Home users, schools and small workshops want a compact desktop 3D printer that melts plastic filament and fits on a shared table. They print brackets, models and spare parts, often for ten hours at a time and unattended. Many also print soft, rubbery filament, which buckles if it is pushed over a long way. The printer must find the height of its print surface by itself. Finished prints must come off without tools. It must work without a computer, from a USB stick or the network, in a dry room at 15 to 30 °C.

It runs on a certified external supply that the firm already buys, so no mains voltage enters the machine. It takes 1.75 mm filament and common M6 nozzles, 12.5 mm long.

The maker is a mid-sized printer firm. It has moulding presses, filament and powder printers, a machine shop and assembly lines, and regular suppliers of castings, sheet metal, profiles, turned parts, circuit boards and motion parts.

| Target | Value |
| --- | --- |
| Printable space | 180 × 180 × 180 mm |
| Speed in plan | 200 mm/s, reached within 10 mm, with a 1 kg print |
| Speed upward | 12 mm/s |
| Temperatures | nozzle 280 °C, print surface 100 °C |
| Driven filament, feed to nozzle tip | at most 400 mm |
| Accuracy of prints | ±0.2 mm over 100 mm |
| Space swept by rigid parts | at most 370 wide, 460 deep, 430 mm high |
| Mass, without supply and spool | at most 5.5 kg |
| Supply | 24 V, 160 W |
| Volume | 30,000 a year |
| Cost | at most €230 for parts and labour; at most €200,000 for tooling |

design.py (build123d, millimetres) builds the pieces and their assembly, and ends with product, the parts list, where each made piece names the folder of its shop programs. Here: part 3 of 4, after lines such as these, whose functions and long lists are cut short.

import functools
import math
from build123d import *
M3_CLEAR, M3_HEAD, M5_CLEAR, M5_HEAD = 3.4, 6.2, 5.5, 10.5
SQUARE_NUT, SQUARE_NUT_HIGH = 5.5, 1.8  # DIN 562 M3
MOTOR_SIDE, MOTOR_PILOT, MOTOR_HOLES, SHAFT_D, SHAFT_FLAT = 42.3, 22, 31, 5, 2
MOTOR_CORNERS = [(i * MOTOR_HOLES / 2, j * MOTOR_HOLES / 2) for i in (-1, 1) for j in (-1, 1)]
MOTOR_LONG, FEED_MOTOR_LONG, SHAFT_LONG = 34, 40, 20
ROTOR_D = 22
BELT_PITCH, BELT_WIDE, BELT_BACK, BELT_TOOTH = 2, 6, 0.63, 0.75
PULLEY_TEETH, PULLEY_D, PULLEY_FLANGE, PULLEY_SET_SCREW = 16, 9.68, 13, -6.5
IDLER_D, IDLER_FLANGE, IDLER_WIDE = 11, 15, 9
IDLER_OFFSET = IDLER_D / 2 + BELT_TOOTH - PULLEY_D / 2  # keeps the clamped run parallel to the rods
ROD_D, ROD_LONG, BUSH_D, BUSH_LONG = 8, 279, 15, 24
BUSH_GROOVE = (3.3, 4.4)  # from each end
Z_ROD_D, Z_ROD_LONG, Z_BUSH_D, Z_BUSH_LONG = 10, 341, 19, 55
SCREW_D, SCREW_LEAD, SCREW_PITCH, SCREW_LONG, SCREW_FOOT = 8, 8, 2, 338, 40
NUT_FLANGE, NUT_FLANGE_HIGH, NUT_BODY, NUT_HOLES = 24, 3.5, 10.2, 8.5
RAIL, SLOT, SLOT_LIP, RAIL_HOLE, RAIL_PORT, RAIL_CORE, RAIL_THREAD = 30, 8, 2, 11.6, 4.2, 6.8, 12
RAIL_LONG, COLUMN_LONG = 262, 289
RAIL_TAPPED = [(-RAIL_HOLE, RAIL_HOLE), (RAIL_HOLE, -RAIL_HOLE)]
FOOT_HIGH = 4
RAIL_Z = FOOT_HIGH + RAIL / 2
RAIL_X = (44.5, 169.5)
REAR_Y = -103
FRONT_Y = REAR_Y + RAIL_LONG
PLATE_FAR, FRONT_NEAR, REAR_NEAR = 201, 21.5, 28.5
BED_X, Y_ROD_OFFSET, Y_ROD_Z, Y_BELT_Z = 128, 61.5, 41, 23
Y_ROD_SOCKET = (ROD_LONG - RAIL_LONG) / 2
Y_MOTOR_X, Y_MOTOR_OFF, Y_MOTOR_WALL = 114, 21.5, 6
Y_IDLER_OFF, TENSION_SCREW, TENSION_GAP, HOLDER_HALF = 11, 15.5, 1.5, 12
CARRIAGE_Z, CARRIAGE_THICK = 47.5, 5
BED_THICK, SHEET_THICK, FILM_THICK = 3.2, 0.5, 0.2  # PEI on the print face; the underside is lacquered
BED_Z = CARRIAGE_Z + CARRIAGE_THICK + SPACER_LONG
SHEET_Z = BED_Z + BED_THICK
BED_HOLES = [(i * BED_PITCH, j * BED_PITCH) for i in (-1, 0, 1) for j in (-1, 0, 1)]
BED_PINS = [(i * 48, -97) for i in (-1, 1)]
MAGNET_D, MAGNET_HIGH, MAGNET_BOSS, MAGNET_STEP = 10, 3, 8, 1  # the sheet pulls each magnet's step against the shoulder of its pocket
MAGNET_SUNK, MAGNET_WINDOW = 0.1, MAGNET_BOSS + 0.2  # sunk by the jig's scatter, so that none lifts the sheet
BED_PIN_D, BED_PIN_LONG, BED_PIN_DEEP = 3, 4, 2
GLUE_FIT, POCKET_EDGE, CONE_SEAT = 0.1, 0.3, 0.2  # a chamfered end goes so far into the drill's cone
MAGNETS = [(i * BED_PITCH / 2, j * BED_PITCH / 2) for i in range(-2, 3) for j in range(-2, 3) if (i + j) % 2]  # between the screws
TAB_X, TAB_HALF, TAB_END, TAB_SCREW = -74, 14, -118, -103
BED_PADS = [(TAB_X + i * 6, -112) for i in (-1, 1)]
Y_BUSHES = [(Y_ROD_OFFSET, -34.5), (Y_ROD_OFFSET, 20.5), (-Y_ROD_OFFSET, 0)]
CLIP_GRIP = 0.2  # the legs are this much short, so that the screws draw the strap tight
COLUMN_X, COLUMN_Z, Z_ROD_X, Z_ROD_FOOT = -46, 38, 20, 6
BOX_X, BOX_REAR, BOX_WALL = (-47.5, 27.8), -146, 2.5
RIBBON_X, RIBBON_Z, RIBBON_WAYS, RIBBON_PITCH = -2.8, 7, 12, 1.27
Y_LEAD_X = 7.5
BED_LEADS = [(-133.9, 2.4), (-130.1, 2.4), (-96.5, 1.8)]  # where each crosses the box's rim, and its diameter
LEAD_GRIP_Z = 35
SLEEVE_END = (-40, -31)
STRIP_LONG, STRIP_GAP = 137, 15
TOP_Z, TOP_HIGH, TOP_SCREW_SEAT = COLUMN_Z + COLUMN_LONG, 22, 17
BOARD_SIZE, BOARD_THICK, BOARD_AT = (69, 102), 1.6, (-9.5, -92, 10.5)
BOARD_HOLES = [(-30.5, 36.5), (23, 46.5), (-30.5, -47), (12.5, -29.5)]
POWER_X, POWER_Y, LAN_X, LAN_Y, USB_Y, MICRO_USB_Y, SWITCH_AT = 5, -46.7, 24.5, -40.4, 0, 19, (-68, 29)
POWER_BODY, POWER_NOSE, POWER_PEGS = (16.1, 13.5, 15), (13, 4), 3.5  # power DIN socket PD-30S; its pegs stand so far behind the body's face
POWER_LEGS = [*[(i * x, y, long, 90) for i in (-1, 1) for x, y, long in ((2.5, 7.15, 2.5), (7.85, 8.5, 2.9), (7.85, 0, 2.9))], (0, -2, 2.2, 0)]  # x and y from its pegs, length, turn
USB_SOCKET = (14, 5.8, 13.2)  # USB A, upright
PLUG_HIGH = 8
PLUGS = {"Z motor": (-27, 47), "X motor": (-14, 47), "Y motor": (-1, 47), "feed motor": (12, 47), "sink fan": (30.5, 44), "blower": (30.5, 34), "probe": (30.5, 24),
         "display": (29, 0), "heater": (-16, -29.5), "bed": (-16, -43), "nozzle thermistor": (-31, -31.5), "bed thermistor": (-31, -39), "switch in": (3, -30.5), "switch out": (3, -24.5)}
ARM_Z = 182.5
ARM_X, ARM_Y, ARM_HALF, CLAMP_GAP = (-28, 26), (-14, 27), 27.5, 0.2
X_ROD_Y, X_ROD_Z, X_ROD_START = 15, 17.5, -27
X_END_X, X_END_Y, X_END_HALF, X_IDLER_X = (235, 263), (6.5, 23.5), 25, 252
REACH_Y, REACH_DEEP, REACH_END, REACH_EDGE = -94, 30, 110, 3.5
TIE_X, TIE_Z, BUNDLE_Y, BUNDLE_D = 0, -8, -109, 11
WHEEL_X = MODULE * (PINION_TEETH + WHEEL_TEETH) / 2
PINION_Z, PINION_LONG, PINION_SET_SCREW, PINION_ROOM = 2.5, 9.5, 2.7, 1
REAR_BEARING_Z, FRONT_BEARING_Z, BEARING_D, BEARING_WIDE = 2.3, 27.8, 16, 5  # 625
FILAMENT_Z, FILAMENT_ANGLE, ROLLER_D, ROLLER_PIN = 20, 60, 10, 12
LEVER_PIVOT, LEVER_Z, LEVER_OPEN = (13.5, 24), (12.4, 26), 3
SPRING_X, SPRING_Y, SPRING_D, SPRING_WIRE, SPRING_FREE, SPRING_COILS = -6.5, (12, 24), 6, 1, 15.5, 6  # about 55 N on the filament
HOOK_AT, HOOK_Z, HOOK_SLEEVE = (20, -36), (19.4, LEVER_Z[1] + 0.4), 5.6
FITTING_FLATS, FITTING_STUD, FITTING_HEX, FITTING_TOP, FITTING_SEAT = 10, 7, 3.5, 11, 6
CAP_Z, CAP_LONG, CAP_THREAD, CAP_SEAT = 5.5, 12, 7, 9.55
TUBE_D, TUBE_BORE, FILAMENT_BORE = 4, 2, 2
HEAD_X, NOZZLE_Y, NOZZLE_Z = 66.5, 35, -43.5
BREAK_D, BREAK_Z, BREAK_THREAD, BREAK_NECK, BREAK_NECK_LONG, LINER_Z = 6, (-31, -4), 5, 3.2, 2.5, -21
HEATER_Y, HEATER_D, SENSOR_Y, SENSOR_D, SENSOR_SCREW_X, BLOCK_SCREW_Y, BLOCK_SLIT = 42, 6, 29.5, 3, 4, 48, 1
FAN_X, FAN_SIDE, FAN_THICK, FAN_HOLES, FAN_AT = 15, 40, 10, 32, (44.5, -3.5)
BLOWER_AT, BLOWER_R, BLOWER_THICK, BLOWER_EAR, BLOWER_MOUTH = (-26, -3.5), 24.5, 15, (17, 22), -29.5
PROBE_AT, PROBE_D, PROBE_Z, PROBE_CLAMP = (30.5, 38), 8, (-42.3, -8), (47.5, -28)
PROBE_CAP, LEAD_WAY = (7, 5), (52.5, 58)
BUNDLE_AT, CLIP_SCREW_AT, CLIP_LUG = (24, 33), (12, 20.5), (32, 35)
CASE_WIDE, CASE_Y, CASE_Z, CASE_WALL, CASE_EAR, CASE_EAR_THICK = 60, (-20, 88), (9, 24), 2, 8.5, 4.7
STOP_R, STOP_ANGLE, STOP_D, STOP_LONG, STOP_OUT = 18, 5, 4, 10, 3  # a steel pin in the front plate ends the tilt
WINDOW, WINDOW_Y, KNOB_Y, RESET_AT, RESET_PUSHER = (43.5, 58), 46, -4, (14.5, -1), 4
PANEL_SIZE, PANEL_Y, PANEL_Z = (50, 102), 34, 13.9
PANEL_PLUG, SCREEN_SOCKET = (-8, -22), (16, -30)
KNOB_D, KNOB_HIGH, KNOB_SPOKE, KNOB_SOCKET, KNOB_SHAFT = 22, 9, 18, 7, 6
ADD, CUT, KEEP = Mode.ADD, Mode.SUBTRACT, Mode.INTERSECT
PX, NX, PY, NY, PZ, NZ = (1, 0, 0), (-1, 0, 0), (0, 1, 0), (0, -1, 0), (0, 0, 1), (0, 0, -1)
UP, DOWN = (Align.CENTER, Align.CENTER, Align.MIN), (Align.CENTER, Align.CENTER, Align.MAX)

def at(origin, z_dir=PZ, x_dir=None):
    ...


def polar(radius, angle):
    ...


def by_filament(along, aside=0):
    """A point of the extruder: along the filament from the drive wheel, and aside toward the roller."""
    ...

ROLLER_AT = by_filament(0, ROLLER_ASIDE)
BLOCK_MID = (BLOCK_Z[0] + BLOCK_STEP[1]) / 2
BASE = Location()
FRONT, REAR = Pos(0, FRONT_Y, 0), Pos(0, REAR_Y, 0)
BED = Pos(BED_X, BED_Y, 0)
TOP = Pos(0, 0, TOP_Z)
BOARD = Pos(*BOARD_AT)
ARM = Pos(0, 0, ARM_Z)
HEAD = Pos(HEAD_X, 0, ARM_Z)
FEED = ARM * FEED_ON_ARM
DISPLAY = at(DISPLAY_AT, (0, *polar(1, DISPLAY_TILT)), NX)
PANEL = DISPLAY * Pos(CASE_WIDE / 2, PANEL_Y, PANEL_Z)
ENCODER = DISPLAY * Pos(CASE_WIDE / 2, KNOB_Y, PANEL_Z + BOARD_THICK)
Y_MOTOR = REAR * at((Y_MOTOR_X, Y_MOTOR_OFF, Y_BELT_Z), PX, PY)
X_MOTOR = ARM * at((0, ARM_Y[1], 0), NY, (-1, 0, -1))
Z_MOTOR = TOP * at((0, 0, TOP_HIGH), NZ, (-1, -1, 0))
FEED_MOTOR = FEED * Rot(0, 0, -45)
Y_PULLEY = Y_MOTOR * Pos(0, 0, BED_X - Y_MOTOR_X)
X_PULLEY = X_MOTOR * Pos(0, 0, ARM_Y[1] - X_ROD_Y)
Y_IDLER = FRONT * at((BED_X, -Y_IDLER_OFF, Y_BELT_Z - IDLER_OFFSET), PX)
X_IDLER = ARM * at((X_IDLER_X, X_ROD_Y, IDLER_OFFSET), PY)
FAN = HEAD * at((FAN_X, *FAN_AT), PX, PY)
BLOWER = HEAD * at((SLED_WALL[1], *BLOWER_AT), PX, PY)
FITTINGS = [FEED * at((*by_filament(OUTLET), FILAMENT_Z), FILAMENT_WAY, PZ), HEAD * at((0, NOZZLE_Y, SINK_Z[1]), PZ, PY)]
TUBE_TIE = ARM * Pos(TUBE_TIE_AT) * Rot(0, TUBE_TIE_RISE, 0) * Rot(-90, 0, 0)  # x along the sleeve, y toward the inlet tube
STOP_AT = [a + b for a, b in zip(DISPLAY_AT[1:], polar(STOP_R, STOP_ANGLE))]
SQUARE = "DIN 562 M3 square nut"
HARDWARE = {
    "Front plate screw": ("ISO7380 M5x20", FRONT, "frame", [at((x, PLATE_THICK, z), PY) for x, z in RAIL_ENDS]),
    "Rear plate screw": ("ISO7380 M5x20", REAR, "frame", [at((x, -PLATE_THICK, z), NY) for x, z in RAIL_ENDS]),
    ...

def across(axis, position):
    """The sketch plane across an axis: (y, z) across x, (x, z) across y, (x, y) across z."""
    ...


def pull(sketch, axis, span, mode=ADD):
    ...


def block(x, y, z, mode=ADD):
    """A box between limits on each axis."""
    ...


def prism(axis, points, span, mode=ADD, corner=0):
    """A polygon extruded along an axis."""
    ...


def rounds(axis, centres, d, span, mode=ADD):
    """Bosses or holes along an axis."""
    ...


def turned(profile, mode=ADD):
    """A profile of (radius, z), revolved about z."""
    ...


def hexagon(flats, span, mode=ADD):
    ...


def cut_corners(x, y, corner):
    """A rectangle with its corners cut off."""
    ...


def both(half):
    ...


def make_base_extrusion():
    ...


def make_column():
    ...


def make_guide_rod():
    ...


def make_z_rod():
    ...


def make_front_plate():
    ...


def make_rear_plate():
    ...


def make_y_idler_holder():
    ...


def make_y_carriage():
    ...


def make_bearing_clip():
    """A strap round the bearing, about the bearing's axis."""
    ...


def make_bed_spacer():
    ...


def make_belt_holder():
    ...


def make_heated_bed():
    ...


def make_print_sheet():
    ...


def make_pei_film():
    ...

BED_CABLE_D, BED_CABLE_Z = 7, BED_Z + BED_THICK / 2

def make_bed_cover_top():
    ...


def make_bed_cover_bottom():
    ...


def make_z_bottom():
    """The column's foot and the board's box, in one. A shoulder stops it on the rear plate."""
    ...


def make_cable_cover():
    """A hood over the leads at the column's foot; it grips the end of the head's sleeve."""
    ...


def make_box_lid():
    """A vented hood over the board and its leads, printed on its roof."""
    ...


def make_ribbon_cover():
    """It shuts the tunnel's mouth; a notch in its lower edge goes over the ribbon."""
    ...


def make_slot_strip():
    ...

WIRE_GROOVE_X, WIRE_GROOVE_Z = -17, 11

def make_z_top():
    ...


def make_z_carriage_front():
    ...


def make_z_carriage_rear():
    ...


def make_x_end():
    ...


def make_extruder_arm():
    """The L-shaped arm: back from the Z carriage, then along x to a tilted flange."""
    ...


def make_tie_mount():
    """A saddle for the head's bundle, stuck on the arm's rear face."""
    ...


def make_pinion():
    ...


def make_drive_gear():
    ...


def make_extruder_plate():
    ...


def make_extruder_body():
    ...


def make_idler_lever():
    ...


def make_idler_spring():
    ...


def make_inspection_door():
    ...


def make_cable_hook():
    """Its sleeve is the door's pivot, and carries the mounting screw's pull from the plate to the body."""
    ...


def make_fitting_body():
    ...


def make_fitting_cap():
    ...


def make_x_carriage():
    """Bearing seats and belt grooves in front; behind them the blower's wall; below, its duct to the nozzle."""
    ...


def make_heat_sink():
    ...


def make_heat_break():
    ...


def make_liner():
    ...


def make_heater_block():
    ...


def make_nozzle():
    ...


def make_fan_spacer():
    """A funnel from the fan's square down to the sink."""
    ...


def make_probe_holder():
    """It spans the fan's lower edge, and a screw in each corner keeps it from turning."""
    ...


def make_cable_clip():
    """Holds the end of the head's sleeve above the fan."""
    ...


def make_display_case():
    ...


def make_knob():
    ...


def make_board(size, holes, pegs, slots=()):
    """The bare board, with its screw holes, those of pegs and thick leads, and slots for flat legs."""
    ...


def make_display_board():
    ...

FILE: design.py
def make_main_board():
    pegs = {3.25: [(LAN_X + x, LAN_Y) for x in both(5.7)], 1.7: [(POWER_X + x, POWER_Y) for x in both(2.5)], 2.15: [PLUGS["switch in"], PLUGS["switch out"]]}  # RJ45 and power DIN sockets
    return make_board(BOARD_SIZE, BOARD_HOLES, pegs, [(POWER_X + x, POWER_Y + y, long, turn) for x, y, long, turn in POWER_LEGS])


# ---------------------------------------------------------------- bought parts


@functools.cache
def make_hardware(standard):
    """A screw stands with its head on z = 0, a nut on z = 0."""
    kind, size = standard.split()[:2]
    with BuildPart() as part:
        if standard == SQUARE:
            Box(SQUARE_NUT, SQUARE_NUT, SQUARE_NUT_HIGH, align=UP)
            Hole(1.5)
        elif "slot nut" in standard:
            prism("x", [(-3.9, -1.4), (3.9, -1.4), (3.9, 0), (7.5, 0), (7.5, 3), (6.3, 4.2), (-6.3, 4.2), (-7.5, 3), (-7.5, 0), (-3.9, 0)], both(4))
            Hole(1.5)
        elif "x" not in size:
            d = int(size[1:])
            flats, high = {3: (5.5, 2.4), 5: (8, 2.5)}[d]
            hexagon(flats, (0, high))
            if kind == "ISO10511":
                turned([(0, high), (2.6, high), (2.6, 3.5), (2.2, 4), (0, 4)])
            Hole(d / 2)
        else:
            d, long = map(float, size.lstrip("M").split("x"))
            r, tip = d / 2, 0.12 * d
            head, key = {
                "ISO4762": ([(r, 0), (2.75, 0), (2.75, 2.7), (2.5, 3)], 2.5),
                "ISO7380": ([(r, 0), (0.95 * d, 0), (0.95 * d, 0.08 * d), (0.86 * d, 0.22 * d), (0.65 * d, 0.42 * d), (0.38 * d, 0.55 * d)], 0.6 * d),
                "ISO10642": ([(r, -1.86), (3.36, 0)], 2),
                "ISO4026": ([(r, 0)], 1.5),
                "TAPPING": ([(r, 0), (0.95 * d, 0), (0.95 * d, 0.48 * d), (0.62 * d, 0.8 * d)], 0.62 * d),
            }[kind]
            top = head[-1][1]
            turned([(0, -long), (r - tip, -long), (r, tip - long), *head, (0, top)])
            hexagon(key, (top - 0.45 * d, top), CUT)
    return part.part


def make_motor(long, bore=SHAFT_D, rear_bore=9):
    """Two end caps and the laminations between them."""
    half = both(MOTOR_SIDE / 2)
    with BuildPart() as motor:
        prism("z", cut_corners(half, half, 4.3), (-8, 0))
        prism("z", cut_corners(half, half, 5.8), (10 - long, -8))
        prism("z", cut_corners(half, half, 4.3), (-long, 10 - long))
        chamfer(motor.edges().group_by(Axis.Z)[0], 0.6)
        Cylinder(MOTOR_PILOT / 2, 2, align=UP)
        rounds("z", [(0, 0)], bore + 0.1, (-8, 2), CUT)
        rounds("z", [(0, 0)], ROTOR_D + 0.3, (9.9 - long, -7.9), CUT)
        rounds("z", [(0, 0)], rear_bore + 0.1, (-long, 10 - long), CUT)
        rounds("z", MOTOR_CORNERS, 3, (-long, 0), CUT)
        rounds("z", MOTOR_CORNERS, 6.2, (-long, 2.4 - long), CUT)
        block((MOTOR_SIDE / 2 - 4, MOTOR_SIDE / 2), both(4), (1.5 - long, 8 - long), CUT)
    return motor.part


def make_rotor(long):
    with BuildPart() as rotor:
        turned([(0, 0.5 - long), (2.5, 0.5 - long), (2.5, 1 - long), (4.5, 1 - long), (4.5, 10 - long), (ROTOR_D / 2, 10 - long), (ROTOR_D / 2, -8), (SHAFT_D / 2, -8),
                (SHAFT_D / 2, SHAFT_LONG - 0.4), (SHAFT_D / 2 - 0.4, SHAFT_LONG), (0, SHAFT_LONG)])
        block((SHAFT_FLAT, 3), both(3), (3, SHAFT_LONG), CUT)
    return rotor.part


def make_z_rotor():
    """A hollow rotor, in which the lead screw is bonded."""
    long = MOTOR_LONG
    with BuildPart() as rotor:
        turned([(SCREW_D / 2 + 0.02, 4 - long), (5.5, 0.3 - long), (9.5, 0.3 - long), (9.5, 10 - long), (ROTOR_D / 2, 10 - long), (ROTOR_D / 2, -8), (5.5, -8), (5.5, 1.8), (SCREW_D / 2 + 0.02, 1.8)])
        rounds("z", [polar(7.6, angle) for angle in (-60, 120)], 1.6, (-long, 2 - long), CUT)  # for a pin spanner
    return rotor.part


def make_tie_screw():
    with BuildPart() as screw:
        turned([(0, 25), (1.5, 25), (1.5, 0), (2.6, 0), (2.6, -1.2), (1.8, -2), (0, -2)])
        for turn in (0, 90):
            with Locations(Pos(0, 0, -2) * Rot(0, 0, turn)):
                Box(2.8, 0.7, 1.2, align=UP, mode=CUT)
    return screw.part


def make_motor_grommet():
    with BuildPart() as grommet:
        block((-4, 0.5), both(4), (1.5, 8))
        block((-3, 0.5), both(2.6), (2.8, 6.7), CUT)
    return grommet.part


def make_lead_screw():
    """The four-start thread is drawn as rings"""
    rings = range(SCREW_PITCH, TOP_Z + TOP_HIGH - SCREW_FOOT - 4, SCREW_PITCH)
    with BuildPart() as screw:
        turned([(0, 0), (3.2, 0), (SCREW_D / 2, 0.8), *[p for z in rings for p in ((SCREW_D / 2, z - 0.6), (3, z), (SCREW_D / 2, z + 0.6))],
                (SCREW_D / 2, SCREW_LONG - 0.5), (3.5, SCREW_LONG), (0, SCREW_LONG)])
    return screw.part


def make_lead_nut():
    with BuildPart() as nut:
        Cylinder(NUT_FLANGE / 2, NUT_FLANGE_HIGH, align=DOWN)
        Cylinder(NUT_BODY / 2, 11, align=UP)
        Hole(SCREW_D / 2 + 0.03)
        with Locations(*[(0, i * NUT_HOLES) for i in (-1, 1)]):
            Hole(3.2 / 2)
    return nut.part


def make_linear_bearing(bore, d, long):
    r, end = d / 2, long / 2
    outer, inner = (end - z for z in BUSH_GROOVE)
    groove = [(r, inner), (r - 0.35, inner), (r - 0.35, outer), (r, outer), (r, end - 0.4), (r - 0.4, end), (r - 1.2, end), (r - 1.2, end - 0.6), (bore / 2 + 0.02, end - 0.6)]
    with BuildPart() as bearing:
        turned(groove + [(x, -z) for x, z in reversed(groove)])
    return bearing.part


def make_ring(bore, d, wide, shield=False):
    with BuildPart() as ring:
        Cylinder(d / 2, wide, align=UP)
        Hole(bore / 2)
        if shield:
            for span in ((0, 0.3), (wide - 0.3, wide)):
                rounds("z", [(0, 0)], 0.84 * d, span, CUT)
    return ring.part


def make_pulley():
    """z = 0 is the middle of the belt."""
    with BuildPart() as pulley:
        Cylinder(PULLEY_D / 2, 7)
        with PolarLocations(PULLEY_D / 2 - 0.2, PULLEY_TEETH):
            Cylinder(0.56, 7, mode=CUT)
        rounds("z", [(0, 0)], PULLEY_FLANGE, (3.5, 4.5))
        rounds("z", [(0, 0)], PULLEY_FLANGE, (-9.5, -3.5))
        Hole(SHAFT_D / 2)
        rounds("x", [(0, PULLEY_SET_SCREW)], 3, (0, 7), CUT)
        rounds("y", [(0, PULLEY_SET_SCREW)], 3, (0, 7), CUT)
    return pulley.part


def make_idler_wheel():
    half = [(2.65, 4.1), (IDLER_FLANGE / 2, 4.1), (IDLER_FLANGE / 2, 3.4), (IDLER_D / 2, 3.3)]
    with BuildPart() as wheel:
        turned(half + [(r, -z) for r, z in reversed(half)])
    return wheel.part


def make_belt(span, first):
    """From the pulley at the origin to the idler on +x. The run on -y is clamped, and lies parallel to x; first is the place of its first tooth."""
    # An open belt whose ends meet in the carriage's groove, toothed all along; drawn closed, and smooth round the wheels
    pulley, idler, centre = PULLEY_D / 2, IDLER_D / 2 + BELT_TOOTH, (span, IDLER_OFFSET)
    slope = 2 * math.degrees(math.atan2(IDLER_OFFSET, span))
    def loop(grow):
        upper = [Vector(c) + Vector(polar(r + grow, 90 + slope)) for c, r in (((0, 0), pulley), (centre, idler))]
        with BuildSketch() as face:
            with BuildLine():
                Line((0, -pulley - grow), (span, -pulley - grow))
                ThreePointArc((span, -pulley - grow), (span + idler + grow, IDLER_OFFSET), upper[1])
                Line(upper[1], upper[0])
                ThreePointArc(upper[0], (-pulley - grow, 0), (0, -pulley - grow))
            make_face()
        return face.sketch
    outer, inner = loop(BELT_BACK), loop(0)
    places = [first + k * BELT_PITCH for k in range(int((span - first - 3) / BELT_PITCH))]
    with BuildPart() as belt:
        with BuildSketch(Plane.XY.offset(-BELT_WIDE / 2)):
            add(outer)
            add(inner, mode=CUT)
            with Locations(centre):  # the teeth ride on the smooth idler
                Circle(idler + 0.1)
                Circle(IDLER_D / 2, mode=CUT)
                Rectangle(idler + 1, 2 * idler - 0.02, align=(Align.MAX, Align.CENTER), mode=CUT)
            with Locations(*[Pos(x, -pulley - 0.1) for x in places], *[Rot(0, 0, slope) * Pos(x, pulley + 0.1) * Rot(0, 0, 180) for x in places]):
                Polygon((-0.6, 0), (0.6, 0), (0.35, BELT_TOOTH + 0.1), (-0.35, BELT_TOOTH + 0.1), align=None)
        extrude(amount=BELT_WIDE)
    return belt.part


def make_fan_frame():
    with BuildPart() as frame:
        with BuildSketch():
            RectangleRounded(FAN_SIDE, FAN_SIDE, 3)
        extrude(amount=FAN_THICK)
        for i in (-1, 1):
            block((i * 16, i * 21), both(11), (2, FAN_THICK - 2), CUT)
        Cylinder(FAN_SIDE / 2 - 0.1, FAN_THICK, align=UP)
        Hole(FAN_SIDE / 2 - 1.2)
        Cylinder(10, 1.5, align=UP)
        Cylinder(3, 6, align=UP)
        with PolarLocations(14, 4, start_angle=45):
            Box(11, 2, 1.5, align=UP)
        with GridLocations(FAN_HOLES, FAN_HOLES, 2, 2):
            Hole(M3_CLEAR / 2)
    return frame.part


def make_fan_rotor():
    with BuildPart() as rotor:
        rounds("z", [(0, 0)], 20, (1.6, FAN_THICK - 0.5))
        with PolarLocations(13.4, 7):
            with Locations(Pos(0, 0, 5.6) * Rot(40, 0, 0)):
                Box(9, 9, 0.8)
        rounds("z", [(0, 0)], 6.1, (0, 6.1), CUT)
    return rotor.part


def make_blower_housing():
    """A scroll with its mouth on -y and its intake on +z."""
    mouth, ears = BLOWER_MOUTH - BLOWER_AT[1], [BLOWER_EAR, (-21.5, -17)]
    with BuildPart() as housing:
        Cylinder(BLOWER_R, BLOWER_THICK, align=UP)
        block((BLOWER_R - 19.5, BLOWER_R), (mouth, 0), (0, BLOWER_THICK))
        rounds("z", ears, 7, (0, BLOWER_THICK))
        rounds("z", [(0, 0)], 2 * BLOWER_R - 2.4, (1.2, BLOWER_THICK - 1.2), CUT)
        block((BLOWER_R - 18.3, BLOWER_R - 1.2), (mouth, 0), (1.2, BLOWER_THICK - 1.2), CUT)
        rounds("z", [(0, 0)], 32, (2, BLOWER_THICK), CUT)
        Cylinder(3, 7, align=UP)
        rounds("z", ears, M3_CLEAR, (0, BLOWER_THICK), CUT)
        with BuildSketch(across("z", BLOWER_THICK / 2 - 0.2)):  # seam of the two halves
            Circle(BLOWER_R + 0.1)
            Circle(BLOWER_R - 0.3, mode=CUT)
            with Locations(*ears):
                Circle(3.5, mode=CUT)
            with Locations((BLOWER_R - 19.5, 0)):
                Rectangle(20, BLOWER_R + 1, align=(Align.MIN, Align.MAX), mode=CUT)
        extrude(amount=0.4, mode=CUT)
        with Locations(Rot(0, 0, 135) * Pos(BLOWER_R, 0, BLOWER_THICK / 2)):  # catch of the two halves
            Box(1.2, 7, 3)
    return housing.part


def make_blower_rotor():
    with BuildPart() as rotor:
        rounds("z", [(0, 0)], 42, (1.3, 2.3))
        rounds("z", [(0, 0)], 20, (1.3, 11))
        with PolarLocations(18, 24):
            with Locations(Pos(0, 0, 2) * Rot(0, 0, 25)):
                Box(5, 0.7, 11, align=UP)
        rounds("z", [(0, 0)], 6.1, (0, 7.1), CUT)
    return rotor.part


def make_cartridge(d, long):
    with BuildPart() as cartridge:
        Cylinder(d / 2, long, align=UP)
        chamfer(cartridge.edges().filter_by(GeomType.CIRCLE), 0.3)
    return cartridge.part


def make_magnet():
    with BuildPart() as magnet:
        add(make_cartridge(MAGNET_D, MAGNET_HIGH - MAGNET_STEP))
        Cylinder(MAGNET_BOSS / 2, MAGNET_HIGH, align=UP)
        chamfer(magnet.edges().group_by(Axis.Z)[-1], 0.2)
    return magnet.part


def make_probe():
    """An M8 body and the cap over its coil."""
    (cap_d, cap_long), long, r = PROBE_CAP, PROBE_Z[1] - PROBE_Z[0], PROBE_D / 2
    with BuildPart() as probe:
        turned([(0, 0), (cap_d / 2 - 0.3, 0), (cap_d / 2, 0.3), (cap_d / 2, cap_long), (r, cap_long + 0.5), (r, long - 0.3), (r - 0.3, long), (0, long)])
    return probe.part


def make_olive():
    with BuildPart() as olive:
        turned([(2.05, -0.6), (2.85, 0.2), (2.85, 3.6), (2.3, 4.78), (2.05, 4.78)])
    return olive.part


def make_foot():
    with BuildPart() as foot:
        Cone(8.4, 10, FOOT_HIGH, align=DOWN)
    return foot.part


def make_switch():
    with BuildPart() as switch:
        Box(21, 15, 2, align=UP)
        Box(19, 12.7, 11, align=DOWN)
        prism("y", [(-8.3, 2), (8.3, 2), (8.3, 5), (0, 3.1), (-8.3, 3.1)], both(5))
        for i in (-1, 1):
            block((i * 3.1, i * 3.9), both(2.4), (-17.1, -11))
    return switch.part


def make_power_socket():
    """Its nose takes the plug's shield in a ring-shaped gap, and three pins."""
    (wide, long, high), (nose_d, nose_long) = POWER_BODY, POWER_NOSE
    mouth = (-nose_long, 5)
    with BuildPart() as socket:
        block(both(wide / 2), (0, long), (0, high))
        rounds("y", [(0, high / 2)], nose_d, (-nose_long, 0))
        with BuildSketch(across("y", mouth[0])) as face:
            with Locations((0, high / 2)):
                Circle(5.2)
                Circle(4.4, mode=CUT)
                with PolarLocations(2.7, 3, start_angle=-90):
                    Circle(0.8)
        pull(face.sketch, "y", mouth, CUT)
    return socket.part


def make_usb_socket():
    long, wide, high = USB_SOCKET
    with BuildPart() as socket:
        block((0, long), both(wide / 2), (0, high))
        block((0, 9), both(2.25), (0.6, high - 0.6), CUT)  # USB A plug, 12 x 4.5
    return socket.part


def make_usb_plug():
    with BuildPart() as plug:
        block((-1, 8.8), both(2.27), (0.6, USB_SOCKET[2] - 0.6))  # between the socket's spring fingers
        prism("z", [(-1, -4.3), (-1, 4.3), (-14, 4.3), (-14, 16), (-23, 16), (-23, -4.3)], (-1.2, 14.4), corner=1)
        block((-21, -16.5), (16, 42), (0.6, USB_SOCKET[2] - 0.6))  # the stick
    return plug.part


def make_cable_tie(reach):
    """Round the bundle at the origin, and on to reach along +y."""
    with BuildPart() as tie:
        with BuildSketch(Plane.YZ):
            for d, mode in ((14.2, ADD), (12.2, CUT)):
                Circle(d / 2, mode=mode)
                with Locations((0, 0)):
                    Rectangle(reach + d / 2 - 6.1, d, align=(Align.MIN, Align.CENTER), mode=mode)
        extrude(amount=2.3, both=True)
        block(both(3.2), (-11, -6.6), both(2.5))
    return tie.part

def make_screen():
    with BuildPart() as screen:
        Box(50, 66, 6.3, align=UP)
    return screen.part


def make_encoder_body():
    with BuildPart() as body:
        Box(12, 12, 5.5, align=UP)
        Cylinder(3.4, 8.5, align=UP)
        rounds("z", [(0, 0)], 6.06, (2, 8.5), CUT)
    return body.part


def make_encoder_shaft():
    with BuildPart() as shaft:
        rounds("z", [(0, 0)], KNOB_SHAFT, (2.05, 16.5))
        with PolarLocations(KNOB_SHAFT / 2 + 0.15, 18):
            with Locations(Pos(0, 0, 9) * Rot(0, 0, 45)):
                Box(0.75, 0.75, 7.5, align=UP, mode=CUT)
        block(both(4), both(0.5), (10, 16.5), CUT)
    return shaft.part


# ---------------------------------------------------------------- the product


def fitted(name):
    """The copies of one kind of screw or nut."""
    standard, frame, _, places = HARDWARE[name]
    return [frame * place * make_hardware(standard) for place in places]


def copies(name, count=None):
    return [f"{name}-{k + 1}" for k in range(count or len(HARDWARE[name][3]))]


def way(frame, direction):
    return [round(v, 4) for v in (frame * Pos(direction)).position - frame.position]


def point(frame, *p):
    return [round(v, 2) for v in (frame * Pos(*p)).position]


def put(names, direction=None, travel=None):
    step = {"put": [names] if isinstance(names, str) else names}
    return step | {"from": list(direction), "travel": travel} if direction else step


def drive_in(*names):
    """Steps that bring these screws and nuts in, each along its own way."""
    steps = []
    for name in names:
        standard, frame, _, places = HARDWARE[name]
        sideways = standard == SQUARE or name == "Fitting nut"
        travel = {"Base screw": 110, "Long arm screw": 120, "Short arm screw": 90}.get(name, 22 + (float(standard.split("x")[1]) if "x" in standard else 0))
        groups = {}
        for copy, place in zip(copies(name), places):
            groups.setdefault(tuple(way(frame * place, PX if sideways else PZ)), []).append(copy)
        steps += [put(some, direction, travel) for direction, some in groups.items()]
    return steps


def motor_parts(kind, k=1):
    return [f"{kind} motor-{k}", f"{kind} rotor-{k}", f"{kind} motor grommet-{k}", *[f"{kind} motor tie screw-{4 * k - j}" for j in range(4)]]


def tie_screws(frame, long):
    return [frame * Pos(x, y, 2.4 - long) * make_tie_screw() for x, y in MOTOR_CORNERS]


def grommet(frame, long):
    return frame * Pos(MOTOR_SIDE / 2, 0, -long) * make_motor_grommet()


def tapped(d, pitch, start, end, male=False):
    return {"male": male, "d": d, "pitch": pitch, "from": list(start), "to": list(end)}


def made(folder, material, finish, **more):
    return {"folder": folder, "material": material, "finish": finish, **more}


def bought(name, material, finish, grams, **more):
    return {"bought": name, "material": material, "finish": finish, "grams": grams, **more}


def motor_pieces(kind, name, grams, rotor_grams):
    threads = [tapped(3, 0.5, (x, y, 0), (x, y, -4.5)) for x, y in MOTOR_CORNERS]
    return {f"{kind} motor": bought(name, "steel", "#161616 paint", grams, threads=threads), f"{kind} rotor": bought(name, "steel", "steel", rotor_grams),
            f"{kind} motor tie screw": bought(name, "steel", "zinc steel", 1.5), f"{kind} motor grommet": bought(name, "PA6", "white plastic", 0.2)}


def cable(d, finish, *runs):
    """Each run is a body, its frame, and points in that frame. At each point the cable heads from the point before to the one after."""
    points = [(body, Vector(point(frame, *p))) for body, frame, some in runs for p in some]
    heads = [(points[min(k + 1, len(points) - 1)][1] - p).normalized() if k == 0 else (p - points[k - 1][1]).normalized() if k == len(points) - 1
             else ((points[k + 1][1] - p).normalized() + (p - points[k - 1][1]).normalized()).normalized() for k, (_, p) in enumerate(points)]
    return {"d": d, "finish": finish, "through": [[body, list(p), [round(v, 3) for v in head]] for (body, p), head in zip(points, heads)]}


def twisted(body, frame, points, radius, turns, steps):
    """A motor's four leads, wound round each other along a way."""
    path = Spline(*map(tuple, points))
    def lead(k):
        for i in range(steps + 1):
            place = path.location_at(i / steps, frame_method=FrameMethod.CORRECTED)
            yield tuple((place * Pos(*polar(radius, 90 * k + 360 * turns * i / steps))).position)
    return [cable(1.3, colour, (body, frame, list(lead(k)))) for k, colour in enumerate(("#e2484e plastic", "#1f5fd8 plastic", "#19b4c8 plastic", "black plastic"))]


def plug(name, aside=0, rise=6):
    """The last two points of a lead, down into its plug on the main board."""
    x, y = PLUGS[name]
    return "frame", BOARD, [(x, y + aside, BOARD_THICK + PLUG_HIGH + rise), (x, y + aside, BOARD_THICK + PLUG_HIGH)]


def from_sleeve(aside, above):
    """The first points of a lead that leaves the head's sleeve for the box."""
    x, y = SLEEVE_END
    return [(x + aside * 0.7, y - above, 45), (x + aside * 0.8, y - 8, 41.5 + above), (x + 5 + aside, y - 18 + aside / 2, 42 + above)]


SLEEVE, GLASS_BRAID, RED, BLACK, PTFE, RIBBON = "#2c2e31 fabric", "#d93a2c fabric", "#d93a2c plastic", "black plastic", "white plastic", "#b9bec6 plastic"
LEAD_Y = sum(LEAD_WAY) / 2
over_rim = lambda y: [(BOX_X[0] - 2, y, LEAD_GRIP_Z), (BOX_X[0] + BOX_WALL + 2, y, LEAD_GRIP_Z)]
hook = lambda z: tuple(point(FEED, *HOOK_AT, z))

# Supply: a 24 V, 6.7 A (160 W) brick on the keyed socket, through the rocker switch, which cuts heaters and drives alike.
#   24 V heater rail, 7.5 A fuse, a MOSFET each: heated bed, 4.6 A cold and 3.5 A at 100 C, red and black 1 mm2 leads in the bed's sleeve; nozzle heater, 1.7 A, red leads in the head's sleeve.
#   24 V drive rail, 3 A fuse: four TMC2209 drivers (2 A peak) for motors of 1 A:
#     Z: twisted leads down the column's slot; X: its own sleeve to that slot; Y: under the near extrusion; feed: in the head's sleeve.
#   5 V, 1.5 A, from a step-down converter: sink fan, blower (each by a MOSFET) and probe behind a 0.75 A resettable fuse, in the head's sleeve; USB stick behind a 0.5 A limit switch.
#   3.3 V, 0.4 A, from a regulator: controller, Ethernet, both thermistors (in the two sleeves), and the display with its knob and reset key (ribbon).
# The motors run open loop: there are no encoders or brakes, and no stop button but the switch.
# Switched off, the arm's 14 N turn the screw with about 10 N mm, and only the motor's detent of about 15 N mm holds it.
# Where a motor's four leads run out of sight, they are drawn as one cable
CABLES = [
    # Feed tube, and the inlet tube that is tied to the sleeve
    cable(TUBE_D, PTFE, ("head", FITTINGS[1], [(0, 0, FITTING_SEAT), (0, 0, 22)]), ("head", BASE, [(66.5, 35.5, 262), (70, 35, 296)]),
          ("arm", BASE, [(124, -22, 285)]), ("arm", FITTINGS[0], [(0, 0, 24), (0, 0, FITTING_SEAT)])),
    cable(TUBE_D, PTFE, ("arm", FEED, [(*by_filament(along), FILAMENT_Z) for along in (-11, -26, -33)]),
          ("arm", BASE, [(133, -119, 172), (115, -125, 165), (72, -127, 162), (26, -119, 163), (-10, -111, 164), point(TUBE_TIE, 0, 7.6, 0), (-60, -101, 184)])),
    # The head's sleeve: over to the extruder, along the added arm, and into the cable cover by a loop of 280, of which the top of Z takes 255
    cable(BUNDLE_D, SLEEVE, ("head", HEAD, [(*BUNDLE_AT, 22), (*BUNDLE_AT, 34)]), ("head", BASE, [(99, 24, 250)]),
          ("arm", BASE, [(163, -55, 276), (173, -100, 246), (166, -122, 218), hook(HOOK_Z[0] - 4), hook(HOOK_Z[1] + 4), (72, -116, 186), (TIE_X + 8, BUNDLE_Y, ARM_Z + TIE_Z),
                         (TIE_X - 8, BUNDLE_Y, ARM_Z + TIE_Z), point(TUBE_TIE, 5, 0, 0), point(TUBE_TIE, -5, 0, 0), (-53, -104, 200), (-63, -94, 213), (-70, -77, 203), (-74, -60, 155)]),
          ("frame", BASE, [(-63, -37, 84), (SLEEVE_END[0] - 2, SLEEVE_END[1], 58), (*SLEEVE_END, 51), (*SLEEVE_END, 45)])),
    *[cable(2.2, GLASS_BRAID, ("head", HEAD, [(BUNDLE_AT[0] + 2, BUNDLE_AT[1] + 1 + i, 22), (28, 42 + 2 * i, 15), (30, 51 + i, -5), (32.5, LEAD_Y + i - 0.5, -19), (30.5, LEAD_Y + i, -26), (25, LEAD_Y + i, -27.6),
                                             (18, 50 + i, -30), (10, HEATER_Y + i, BLOCK_MID)])) for i in (-1.1, 1.1)],
    # The thermistor's lead goes with the heater's, down the fan's face and through the probe holder, 5 mm or more ahead of the X end
    cable(1.2, RED, ("head", HEAD, [(BUNDLE_AT[0] + 3.5, BUNDLE_AT[1] + 2, 22), (30, 42, 15), (32, 51, -5), (34.5, LEAD_Y, -19), (32, LEAD_Y, -28), (25, LEAD_Y, -30.5), (19.5, 52, -33.5), (17, 42, -35),
                                    (15, 32, -34), (8, SENSOR_Y, BLOCK_MID)])),
    cable(2, BLACK, ("head", HEAD, [(BUNDLE_AT[0] + 3, BUNDLE_AT[1] + 1, 22), (PROBE_AT[0], PROBE_AT[1] - 1, 8), (*PROBE_AT, PROBE_Z[1])])),
    *[cable(0.9, colour, ("head", HEAD, [(BUNDLE_AT[0] - 2 + i, BUNDLE_AT[1] + 2, 22), (20 + i, 40, 18.5), (20 + i, 46, 16.6)])) for i, colour in ((-0.5, RED), (0.5, BLACK))],
    *[cable(0.9, colour, ("head", HEAD, [(25, 27 + i, 36), (15, 21 + i, 34), (9 + i, 13, 30), (8 + i, 4, 29.5), (2 + i, -6, 28.5), (-2.5 + i, -14, 21), (-2.5 + i, -17, 19.5)]))
      for i, colour in ((-0.9, "#e8d23c plastic"), (0, RED), (0.9, BLACK))],
    *twisted("arm", BASE, [point(FEED_MOTOR, MOTOR_SIDE / 2 - 2, 0, 4.75 - FEED_MOTOR_LONG), point(FEED_MOTOR, MOTOR_SIDE / 2 + 5, 0, 6 - FEED_MOTOR_LONG), (180, -124, 203), (160, -129, 203)], 1.2, 1.5, 12),
    *[cable(2.2, RED, ("frame", BASE, [*from_sleeve(3 + i, 1), (-18 + i, -60, 42), (-7 + i, -80, 42), (-15 + i, -102, 38)]), plug("heater", i * 1.6)) for i in (-1.2, 1.2)],
    cable(1.3, RED, ("frame", BASE, [*from_sleeve(-3.5, 1), (-20, -64, 45), (-13, -80, 45), (-27, -106, 34)]), plug("nozzle thermistor", rise=4)),
    *[cable(1.8, colour, ("frame", BASE, [*from_sleeve(2 * k - 2, -1.2), (-10, -50 - 3 * k, 39 - 2 * k)]), plug(name)) for k, (name, colour) in enumerate((("sink fan", BLACK), ("blower", RED), ("probe", BLACK)))],
    cable(2.6, "#1f5fd8 plastic", ("frame", BASE, [*from_sleeve(-1, 1), (-14, -47, 35)]), plug("feed motor")),
    # Z and X motors, by the column's slot
    *twisted("frame", TOP, [point(TOP.inverse() * Z_MOTOR, MOTOR_SIDE / 2 - 2, 0, 4.75 - MOTOR_LONG), (-18, -18, 49), (-18.5, -19, 36), (WIRE_GROOVE_X - 0.5, -17.5, 20),
                            (WIRE_GROOVE_X - 4.5, -17, WIRE_GROOVE_Z + 1), (-32, -17, WIRE_GROOVE_Z), (COLUMN_X + 3, -16.5, WIRE_GROOVE_Z - 1), (COLUMN_X, -11.5, 1)], 0.95, 3.5, 28),
    cable(2.8, "#1f5fd8 plastic", ("frame", BASE, [(COLUMN_X, -11.5, TOP_Z + 1), *[(COLUMN_X - 1.5, -9.5, z) for z in (310, 290, 180, 60, 44)], (COLUMN_X - 1.5, -18, 29), (-42, -34, 30)]), plug("Z motor", rise=3)),
    cable(7, SLEEVE, ("arm", X_MOTOR, [(MOTOR_SIDE / 2 + 1, 0, 4.75 - MOTOR_LONG), (MOTOR_SIDE / 2 + 10, 0, 4.75 - MOTOR_LONG)]), ("arm", BASE, [(-60, 56, 150)]),
          ("frame", BASE, [(-132, 31, 112), (-136, -16, 118), (-94, -27, 150), (-50, -20, 180)])),
    cable(2.8, BLACK, ("frame", BASE, [(-50, -20, 180), (COLUMN_X + 1, -13, 181), *[(COLUMN_X + 1.5, -9.5, z) for z in (170, 155, 60, 44)], (COLUMN_X + 1.5, -18, 33), (-38, -36, 34), (-30, -45, 32)]), plug("X motor", rise=3)),
    # Y motor
    cable(2.8, BLACK, ("frame", Y_MOTOR, [(MOTOR_SIDE / 2 - 2, 0, 4.75 - MOTOR_LONG), (MOTOR_SIDE / 2 + 5, 0, 4.75 - MOTOR_LONG)]),
          ("frame", BASE, [(78, -40, 10), (62, -25, 2), (30, -8, 2), (15, -9, 2), (Y_LEAD_X, -17, 2.5), (Y_LEAD_X, -25, 6.5), (Y_LEAD_X, -32, 8), (Y_LEAD_X, -36, 11), (Y_LEAD_X, -37, 19), (Y_LEAD_X - 1, -39, 28), (-1, -44, 34)]), plug("Y motor")),
    # Bed: its sleeve loops over the table to the box
    cable(BED_CABLE_D, SLEEVE, ("bed", BED, [(TAB_X, TAB_END - 3.9, BED_CABLE_Z), (TAB_X, -130, BED_CABLE_Z), (TAB_X - 6, -156, 56)]),
          ("frame", BASE, [(30, -215, 30), (-35, -245, 12), (-95, -205, 20), (-97, -149, 34)])),
    *[cable(d, colour, ("frame", BASE, [(-97, -149, 34), (-86, y - 5, 37), (-66, y + 1, 37), *over_rim(y), (-32, y - 2, 33.5)]), plug("bed", y + 132)) for (y, d), colour in zip(BED_LEADS, (BLACK, RED))],
    cable(BED_LEADS[2][1], BLACK, ("frame", BASE, [(-97, -149, 34), (-92, -129, 36), (-81, -108, 38), (-63, -97, 37), *over_rim(BED_LEADS[2][0]), (-30, -105, 35), (-34, -124, 32)]), plug("bed thermistor", rise=4)),
    *[cable(2, colour, ("bed", BED, [(TAB_X, TAB_END - 4, BED_CABLE_Z + 1), ((TAB_X + x) / 2, TAB_END - 1, SHEET_Z + 1.3), (x, y, SHEET_Z + 1)])) for (x, y), colour in zip(BED_PADS, (RED, BLACK))],
    cable(1, BLACK, ("bed", BED, [(TAB_X + 2, TAB_END - 2, BED_Z - 1), (TAB_X + 6.5, -109, BED_Z - 1), (TAB_X + 6.5, -96, BED_Z - 1), (-40, -55, BED_Z - 1), (-2, -21.5, BED_Z - 0.8)])),
    # Switch
    *[cable(2.4, BLACK, ("frame", BASE, [(BOX_X[0] + 17, SWITCH_AT[0] + i * 3.5, SWITCH_AT[1]), (-22, SWITCH_AT[0] + i * 3.5 - 2, 31), (-13 + i * 1.5, -88, 37), (-8 + i * 1.5, -106, 35)]), plug(name))
      for i, name in ((-1, "switch out"), (1, "switch in"))],
    # The display's ribbon: folded in two along the near extrusion's slot, flat on the floor of the tunnel in the column's foot, and up ahead of the board
    *[cable(1, RIBBON, ("display", PANEL, [(PANEL_PLUG[0] + i, PANEL_PLUG[1], z) for z in (-9, -14)]),
            ("frame", BASE, [(x + 1.1 * (i > 0), y, RAIL_Z + abs(i) - 3.8) for x, y in ((22, 128), (31, 112), (32, 95), (31, 78), (22, 62))]),
            ("frame", BASE, [(6 + 0.7 * i, 44, 11 + abs(i) / 4), *[(RIBBON_X + i, y, RIBBON_Z) for y in (28, 20, 0, -26)],
                             *[(RIBBON_X + i, y, z) for y, z in ((-33, RIBBON_Z + 1), (-37.5, 14), (-38, 24), (-43, 31), (-56, 32))]]),
            ("frame", BASE, [(RIBBON_X + 3 + 0.8 * i, -78 + 0.5 * i, 32), (12 + i / 4, -90 + i, 32)]), plug("display", aside=i, rise=5))
      for i in [(k - (RIBBON_WAYS - 1) / 2) * RIBBON_PITCH for k in range(RIBBON_WAYS)]],
    # The screen's flat tail
    cable(0.3, "#b0701c plastic", ("display", PANEL, [(SCREEN_SOCKET[0], SCREEN_SOCKET[1] + y, BOARD_THICK + 1) for y in (7, 5, 3)])),
]

PRINTED = ["Front plate", "Rear plate", "Y idler holder", "Belt holder", "Bed cover top", "Bed cover bottom", "Z bottom", "Cable cover", "Ribbon cover", "Box lid", "Z top",
           "Z carriage front", "Z carriage rear", "X end", "Extruder arm", "Extruder plate", "Extruder body", "Idler lever", "Inspection door", "Cable hook",
           "X carriage", "Fan spacer", "Probe holder", "Cable clip", "Display case", "Knob"]
FEET = [(x, y) for x in RAIL_X for y in (REAR_Y + 16, FRONT_Y - 16)] + [(-50, -10)]
Y_BELT_SPAN = FRONT_Y - Y_IDLER_OFF - REAR_Y - Y_MOTOR_OFF

if __name__ == "__main__":
    rail, rod, z_rod, strip, clip, spacer = make_base_extrusion(), make_guide_rod(), make_z_rod(), make_slot_strip(), make_bearing_clip(), make_bed_spacer()
    bush, z_bush = make_linear_bearing(ROD_D, BUSH_D, BUSH_LONG), make_linear_bearing(Z_ROD_D, Z_BUSH_D, Z_BUSH_LONG)
    motor, rotor, pulley, wheel, sleeve = make_motor(MOTOR_LONG), make_rotor(MOTOR_LONG), make_pulley(), make_idler_wheel(), make_ring(3, 5.2, IDLER_WIDE)
    inner_ring, outer_ring = make_ring(SHAFT_D, 8.5, BEARING_WIDE), make_ring(8.5, BEARING_D, BEARING_WIDE, shield=True)
    fitting, cap, olive, foot, magnet = make_fitting_body(), make_fitting_cap(), make_olive(), make_foot(), make_magnet()
    bed_pin, tie = make_cartridge(BED_PIN_D, BED_PIN_LONG), make_cable_tie(REACH_Y - 5.2 - BUNDLE_Y)
    bearings = [FEED * Pos(WHEEL_X, 0, z) for z in (REAR_BEARING_Z, FRONT_BEARING_Z)]
    roller = FEED * Pos(*ROLLER_AT, FILAMENT_Z - 2)
    usb = BOARD * Pos(-BOARD_SIZE[0] / 2, USB_Y, BOARD_THICK)
    assembly = Compound(children=[
        *[at((x, FRONT_Y, RAIL_Z), NY) * rail for x in RAIL_X],  # Base extrusion
        FRONT * make_front_plate(),  # Front plate-1
        REAR * make_rear_plate(),  # Rear plate-1
        *[at((BED_X + i * Y_ROD_OFFSET, REAR_Y - Y_ROD_SOCKET, Y_ROD_Z), PY) * rod for i in (-1, 1)],  # Guide rod
        *[ARM * at((X_ROD_START, X_ROD_Y, j * X_ROD_Z), PX) * rod for j in (-1, 1)],  # Guide rod
        *[Pos(x, y, FOOT_HIGH) * foot for x, y in FEET],  # Foot
        *[place * motor for place in (Y_MOTOR, X_MOTOR)],  # Belt motor
        *[place * rotor for place in (Y_MOTOR, X_MOTOR)],  # Belt rotor
        *[screw for place in (Y_MOTOR, X_MOTOR) for screw in tie_screws(place, MOTOR_LONG)],  # Belt motor tie screw
        *[grommet(place, MOTOR_LONG) for place in (Y_MOTOR, X_MOTOR)],  # Belt motor grommet
        *[place * pulley for place in (Y_PULLEY, X_PULLEY)],  # Pulley
        *[place * wheel for place in (Y_IDLER, X_IDLER)],  # Idler wheel
        *[place * Pos(0, 0, -IDLER_WIDE / 2) * sleeve for place in (Y_IDLER, X_IDLER)],  # Idler inner ring
        FRONT * make_y_idler_holder(),  # Y idler holder-1
        REAR * at((BED_X, Y_MOTOR_OFF, Y_BELT_Z), NX, PY) * make_belt(Y_BELT_SPAN, 4.5),  # Y belt-1
        BED * Pos(0, 0, CARRIAGE_Z) * make_y_carriage(),  # Y carriage-1
        *[BED * at((x, y, Y_ROD_Z), PY) * bush for x, y in Y_BUSHES],  # Linear bearing
        *[HEAD * at((0, X_ROD_Y, j * X_ROD_Z), PX) * bush for j in (-1, 1)],  # Linear bearing
        *[BED * Pos(x, y, Y_ROD_Z + CLIP_GRIP) * clip for x, y in Y_BUSHES],  # Bearing clip
        *[BED * Pos(x, y, CARRIAGE_Z + CARRIAGE_THICK) * spacer for x, y in BED_HOLES],  # Bed spacer
        BED * make_belt_holder(),  # Belt holder-1
        BED * Pos(0, 0, BED_Z) * make_heated_bed(),  # Heated bed-1
        BED * Pos(0, 0, SHEET_Z) * make_print_sheet(),  # Print sheet-1
        BED * Pos(0, 0, SHEET_Z + SHEET_THICK) * make_pei_film(),  # PEI film-1
        *[BED * Pos(x, y, SHEET_Z - MAGNET_SUNK - MAGNET_HIGH) * magnet for x, y in MAGNETS],  # Magnet
        *[BED * Pos(x, y, SHEET_Z - BED_PIN_DEEP - CONE_SEAT) * bed_pin for x, y in BED_PINS],  # Sheet pin
        BED * Pos(0, -20, BED_Z - 1.5) * make_cartridge(5, 1.5),  # Bed thermistor-1
        BED * make_bed_cover_top(),  # Bed cover top-1
        BED * make_bed_cover_bottom(),  # Bed cover bottom-1
        BASE * make_z_bottom(),  # Z bottom-1
        BASE * make_cable_cover(),  # Cable cover-1
        BASE * make_ribbon_cover(),  # Ribbon cover-1
        BASE * make_box_lid(),  # Box lid-1
        BOARD * make_main_board(),  # Main board-1
        BOARD * Pos(POWER_X, POWER_Y - POWER_PEGS, BOARD_THICK) * make_power_socket(),  # Power socket-1
        usb * make_usb_socket(),  # USB socket-1
        usb * make_usb_plug(),  # USB plug-1
        at((BOX_X[0], *SWITCH_AT), NX) * make_switch(),  # Power switch-1
        Pos(COLUMN_X, 0, COLUMN_Z) * make_column(),  # Column-1
        *[Pos(COLUMN_X, -RAIL / 2, COLUMN_Z + k * (STRIP_LONG + STRIP_GAP)) * strip for k in (0, 1)],  # Slot strip
        *[Pos(i * Z_ROD_X, 0, Z_ROD_FOOT) * z_rod for i in (-1, 1)],  # Z rod
        TOP * make_z_top(),  # Z top-1
        Z_MOTOR * make_motor(MOTOR_LONG, 11, 19),  # Z motor-1
        Z_MOTOR * make_z_rotor(),  # Z rotor-1
        *tie_screws(Z_MOTOR, MOTOR_LONG),  # Z motor tie screw
        grommet(Z_MOTOR, MOTOR_LONG),  # Z motor grommet-1
        Pos(0, 0, SCREW_FOOT) * make_lead_screw(),  # Lead screw-1
        ARM * Pos(0, 0, -ARM_HALF) * make_lead_nut(),  # Lead nut-1
        ARM * make_z_carriage_front(),  # Z carriage front-1
        ARM * make_z_carriage_rear(),  # Z carriage rear-1
        *[ARM * Pos(i * Z_ROD_X, 0, 0) * z_bush for i in (-1, 1)],  # Z bearing
        ARM * make_x_end(),  # X end-1
        ARM * at((0, X_ROD_Y, 0), NY, PX) * make_belt(X_IDLER_X, 4.5),  # X belt-1
        ARM * make_extruder_arm(),  # Extruder arm-1
        ARM * Pos(TIE_X, REACH_Y, TIE_Z) * make_tie_mount(),  # Tie mount-1
        *[place * tie for place in (ARM * Pos(TIE_X, BUNDLE_Y, TIE_Z), TUBE_TIE)],  # Cable tie
        FEED_MOTOR * make_motor(FEED_MOTOR_LONG),  # Feed motor-1
        FEED * Rot(0, 0, 180) * make_rotor(FEED_MOTOR_LONG),  # Feed rotor-1
        *tie_screws(FEED_MOTOR, FEED_MOTOR_LONG),  # Feed motor tie screw
        grommet(FEED_MOTOR, FEED_MOTOR_LONG),  # Feed motor grommet-1
        FEED * Pos(0, 0, PINION_Z) * make_pinion(),  # Pinion-1
        FEED * Pos(WHEEL_X, 0, 0) * make_drive_gear(),  # Drive gear-1
        *[place * inner_ring for place in bearings],  # Feed bearing inner ring
        *[place * outer_ring for place in bearings],  # Feed bearing outer ring
        FEED * make_extruder_plate(),  # Extruder plate-1
        FEED * make_extruder_body(),  # Extruder body-1
        FEED * make_idler_lever(),  # Idler lever-1
        roller * make_ring(3, 5.2, 4),  # Roller inner ring-1
        roller * make_ring(5.2, ROLLER_D, 4, shield=True),  # Roller outer ring-1
        FEED * Pos(*ROLLER_AT, LEVER_Z[1] - ROLLER_PIN) * make_cartridge(3, ROLLER_PIN),  # Roller pin-1
        FEED * at((SPRING_X, SPRING_Y[0], FILAMENT_Z), PY) * make_idler_spring(),  # Idler spring-1
        FEED * make_inspection_door(),  # Inspection door-1
        FEED * make_cable_hook(),  # Cable hook-1
        *[place * fitting for place in FITTINGS],  # Fitting body
        *[place * Pos(0, 0, FITTING_TOP) * olive for place in FITTINGS],  # Olive
        *[place * Pos(0, 0, CAP_Z) * cap for place in FITTINGS],  # Fitting cap
        HEAD * make_x_carriage(),  # X carriage-1
        HEAD * make_heat_sink(),  # Heat sink-1
        HEAD * Pos(0, NOZZLE_Y, BREAK_Z[0]) * make_heat_break(),  # Heat break-1
        HEAD * Pos(0, NOZZLE_Y, LINER_Z) * make_liner(),  # Liner-1
        HEAD * make_heater_block(),  # Heater block-1
        HEAD * Pos(0, NOZZLE_Y, NOZZLE_Z) * make_nozzle(),  # Nozzle-1
        HEAD * at((-10, HEATER_Y, BLOCK_MID), PX) * make_cartridge(HEATER_D, 20),  # Heater-1
        HEAD * at((-7, SENSOR_Y, BLOCK_MID), PX) * make_cartridge(SENSOR_D, 15),  # Nozzle thermistor-1
        HEAD * make_fan_spacer(),  # Fan spacer-1
        FAN * make_fan_frame(),  # Sink fan-1
        FAN * make_fan_rotor(),  # Sink fan rotor-1
        HEAD * make_probe_holder(),  # Probe holder-1
        HEAD * Pos(*PROBE_AT, PROBE_Z[0]) * make_probe(),  # Probe-1
        HEAD * make_cable_clip(),  # Cable clip-1
        BLOWER * make_blower_housing(),  # Blower-1
        BLOWER * make_blower_rotor(),  # Blower rotor-1
        at((FRONT_NEAR - STOP_OUT, *STOP_AT), PX) * make_cartridge(STOP_D, STOP_LONG),  # Stop pin-1
        DISPLAY * make_display_case(),  # Display case-1
        PANEL * make_display_board(),  # Display board-1
        DISPLAY * Pos(CASE_WIDE / 2, WINDOW_Y - 2, PANEL_Z + BOARD_THICK) * make_screen(),  # Screen-1
        ENCODER * make_encoder_body(),  # Encoder-1
        ENCODER * make_encoder_shaft(),  # Encoder shaft-1
        ENCODER * Pos(0, 0, 9.5) * make_knob(),  # Knob-1
        *fitted("Front plate screw"),  # Front plate screw
        *fitted("Rear plate screw"),  # Rear plate screw
        *fitted("Y motor screw"),  # Y motor screw
        *fitted("Y pulley set screw"),  # Y pulley set screw
        *fitted("Y tension screw"),  # Y tension screw
        *fitted("Y tension nut"),  # Y tension nut
        *fitted("Y idler axle"),  # Y idler axle
        *fitted("Y idler nut"),  # Y idler nut
        *fitted("Spacer screw"),  # Spacer screw
        *fitted("Bed screw"),  # Bed screw
        *fitted("Clip screw"),  # Clip screw
        *fitted("Clip nut"),  # Clip nut
        *fitted("Belt holder screw"),  # Belt holder screw
        *fitted("Belt holder nut"),  # Belt holder nut
        *fitted("Bed cover screw"),  # Bed cover screw
        *fitted("Bed cover nut"),  # Bed cover nut
        *fitted("Column foot screw"),  # Column foot screw
        *fitted("Column top screw"),  # Column top screw
        *fitted("Base screw"),  # Base screw
        *fitted("Flange screw"),  # Flange screw
        *fitted("Slot nut"),  # Slot nut
        *fitted("Board screw"),  # Board screw
        *fitted("Board nut"),  # Board nut
        *fitted("Cable cover screw"),  # Cable cover screw
        *fitted("Cable cover nut"),  # Cable cover nut
        *fitted("Ribbon cover screw"),  # Ribbon cover screw
        *fitted("Box lid screw"),  # Box lid screw
        *fitted("Z motor screw"),  # Z motor screw
        *fitted("X motor screw"),  # X motor screw
        *fitted("X pulley set screw"),  # X pulley set screw
        *fitted("Carriage screw"),  # Carriage screw
        *fitted("Carriage nut"),  # Carriage nut
        *fitted("Rod screw"),  # Rod screw
        *fitted("Rod nut"),  # Rod nut
        *fitted("Lead nut screw"),  # Lead nut screw
        *fitted("Lead nut nut"),  # Lead nut nut
        *fitted("Long arm screw"),  # Long arm screw
        *fitted("Short arm screw"),  # Short arm screw
        *fitted("Arm nut"),  # Arm nut
        *fitted("X tension screw"),  # X tension screw
        *fitted("X tension nut"),  # X tension nut
        *fitted("X lock screw"),  # X lock screw
        *fitted("X lock nut"),  # X lock nut
        *fitted("X idler axle"),  # X idler axle
        *fitted("X idler nut"),  # X idler nut
        *fitted("Sink screw"),  # Sink screw
        *fitted("Sink set screw"),  # Sink set screw
        *fitted("Heater screw"),  # Heater screw
        *fitted("Thermistor set screw"),  # Thermistor set screw
        *fitted("Fan screw"),  # Fan screw
        *fitted("Probe holder screw"),  # Probe holder screw
        *fitted("Cable clip screw"),  # Cable clip screw
        *fitted("Cable clip nut"),  # Cable clip nut
        *fitted("Probe screw"),  # Probe screw
        *fitted("Probe nut"),  # Probe nut
        *fitted("Blower screw"),  # Blower screw
        *fitted("Blower nut"),  # Blower nut
        *fitted("Feed motor screw"),  # Feed motor screw
        *fitted("Pinion set screw"),  # Pinion set screw
        *fitted("Feed body screw"),  # Feed body screw
        *fitted("Feed body nut"),  # Feed body nut
        *fitted("Feed mount screw"),  # Feed mount screw
        *fitted("Feed mount nut"),  # Feed mount nut
        *fitted("Idler screw"),  # Idler screw
        *fitted("Idler nut"),  # Idler nut
        *fitted("Fitting nut"),  # Fitting nut
        *fitted("Tilt screw"),  # Tilt screw
        *fitted("Tilt nut"),  # Tilt nut
        *fitted("Display screw"),  # Display screw
    ])

    bodies = {
        "frame": [],
        "bed": ["Y carriage-1", *copies("Linear bearing", 3), *copies("Bearing clip", 3), *copies("Bed spacer", 9), "Belt holder-1", "Heated bed-1", *copies("Magnet", len(MAGNETS)),
                *copies("Sheet pin", 2), "Bed thermistor-1", "Print sheet-1", "PEI film-1", "Bed cover top-1", "Bed cover bottom-1"],
        "Y rotor": ["Belt rotor-1", "Pulley-1"],
        "Y idler": ["Idler wheel-1"],
        "Z screw": ["Z rotor-1", "Lead screw-1"],
        "arm": ["Z carriage front-1", "Z carriage rear-1", *copies("Z bearing", 2), "Lead nut-1", "Guide rod-3", "Guide rod-4", "X end-1", "X belt-1", "Idler inner ring-2",
                *[n for n in motor_parts("Belt", 2) + motor_parts("Feed") if "rotor" not in n], "Extruder arm-1", "Tie mount-1", *copies("Cable tie", 2), "Extruder plate-1", "Extruder body-1",
                *copies("Feed bearing outer ring", 2), "Idler spring-1", "Cable hook-1", "Fitting body-1", "Olive-1", "Fitting cap-1"],
        "X rotor": ["Belt rotor-2", "Pulley-2"],
        "X idler": ["Idler wheel-2"],
        "head": ["X carriage-1", "Linear bearing-4", "Linear bearing-5", "Heat sink-1", "Heat break-1", "Liner-1", "Heater block-1", "Nozzle-1", "Heater-1", "Nozzle thermistor-1",
                 "Fitting body-2", "Olive-2", "Fitting cap-2", "Fan spacer-1", "Sink fan-1", "Probe holder-1", "Probe-1", "Cable clip-1", "Blower-1"],
        "sink fan": ["Sink fan rotor-1"],
        "blower": ["Blower rotor-1"],
        "feed wheel": ["Drive gear-1", *copies("Feed bearing inner ring", 2)],
        "feed rotor": ["Feed rotor-1", "Pinion-1"],
        "lever": ["Idler lever-1", "Roller pin-1", "Roller inner ring-1"],
        "roller": ["Roller outer ring-1"],
        "door": ["Inspection door-1"],
        "display": ["Display case-1", "Display board-1", "Screen-1", "Encoder-1"],
        "knob": ["Knob-1", "Encoder shaft-1"],
    }
    for name, (_, _, body, _) in HARDWARE.items():
        bodies[body] += copies(name)

    def hinge(name, on, moves, frame, **more):
        return {"name": name, "type": "hinge", "on": on, "moves": moves, "at": point(frame, 0, 0, 0), "axis": way(frame, PZ), **more}

    feed_up, feed_down, outlet = way(FEED, PZ), way(FEED, NZ), way(FITTINGS[0], PZ)
    display_back, display_front = way(DISPLAY, NZ), way(DISPLAY, PZ)
    z_drive = "NEMA 17 stepper motor, 1.8 deg, 0.3 N m, 1 A, with its Tr8x8 lead screw and POM nut"
    nut_thread = lambda high, start=0: [tapped(3, 0.5, (0, 0, start), (0, 0, high))]

    product = {
        "name": "Desktop filament printer with an added extruder arm",
        "yearly": 30000,
        "pieces": {
            **{name: made(name.lower().replace(" ", "_"), "polycarbonate" if name.startswith("Bed cover") else "PETG", "#303134 plastic") for name in PRINTED},
            "Tie mount": made("tie_mount", "PETG", "white plastic"),
            "Base extrusion": made("base_extrusion", "aluminium 6063-T6", "black anodised", threads=[tapped(5, 0.8, (x, y, z), (x, y, z + s * RAIL_THREAD)) for x, y in RAIL_TAPPED for z, s in ((0, 1), (RAIL_LONG, -1))]),
            "Column": made("column", "aluminium 6063-T6", "black anodised"),
            "Slot strip": made("slot_strip", "PVC", "black plastic", flexible=True),
            "Guide rod": made("guide_rod", "hardened shaft steel", "chrome"),
            "Z rod": made("z_rod", "hardened shaft steel", "chrome"),

            "Y carriage": made("y_carriage", "aluminium 5052-H32", "black anodised"),
            "Bearing clip": made("bearing_clip", "stainless steel 304", "stainless steel", flexible=True),
            "Bed spacer": made("bed_spacer", "aluminium 6061-T6", "aluminium"),
            "Heated bed": made("heated_bed", "FR4", "black plastic"),
            "Print sheet": made("print_sheet", "spring steel", "dark grey paint"),
            "PEI film": bought("PEI print film 0.2 with high-temperature adhesive, for a 190 x 200 sheet", "PEI", "#6c786c plastic", 9),
            "Main board": made("main_board", "FR4", "#2b2320 plastic"),
            "Display board": made("display_board", "FR4", "#2b2320 plastic"),
            "Pinion": made("pinion", "steel C45", "steel"),
            "Drive gear": made("drive_gear", "steel C45", "steel"),
            "Idler spring": made("idler_spring", "spring steel", "steel"),
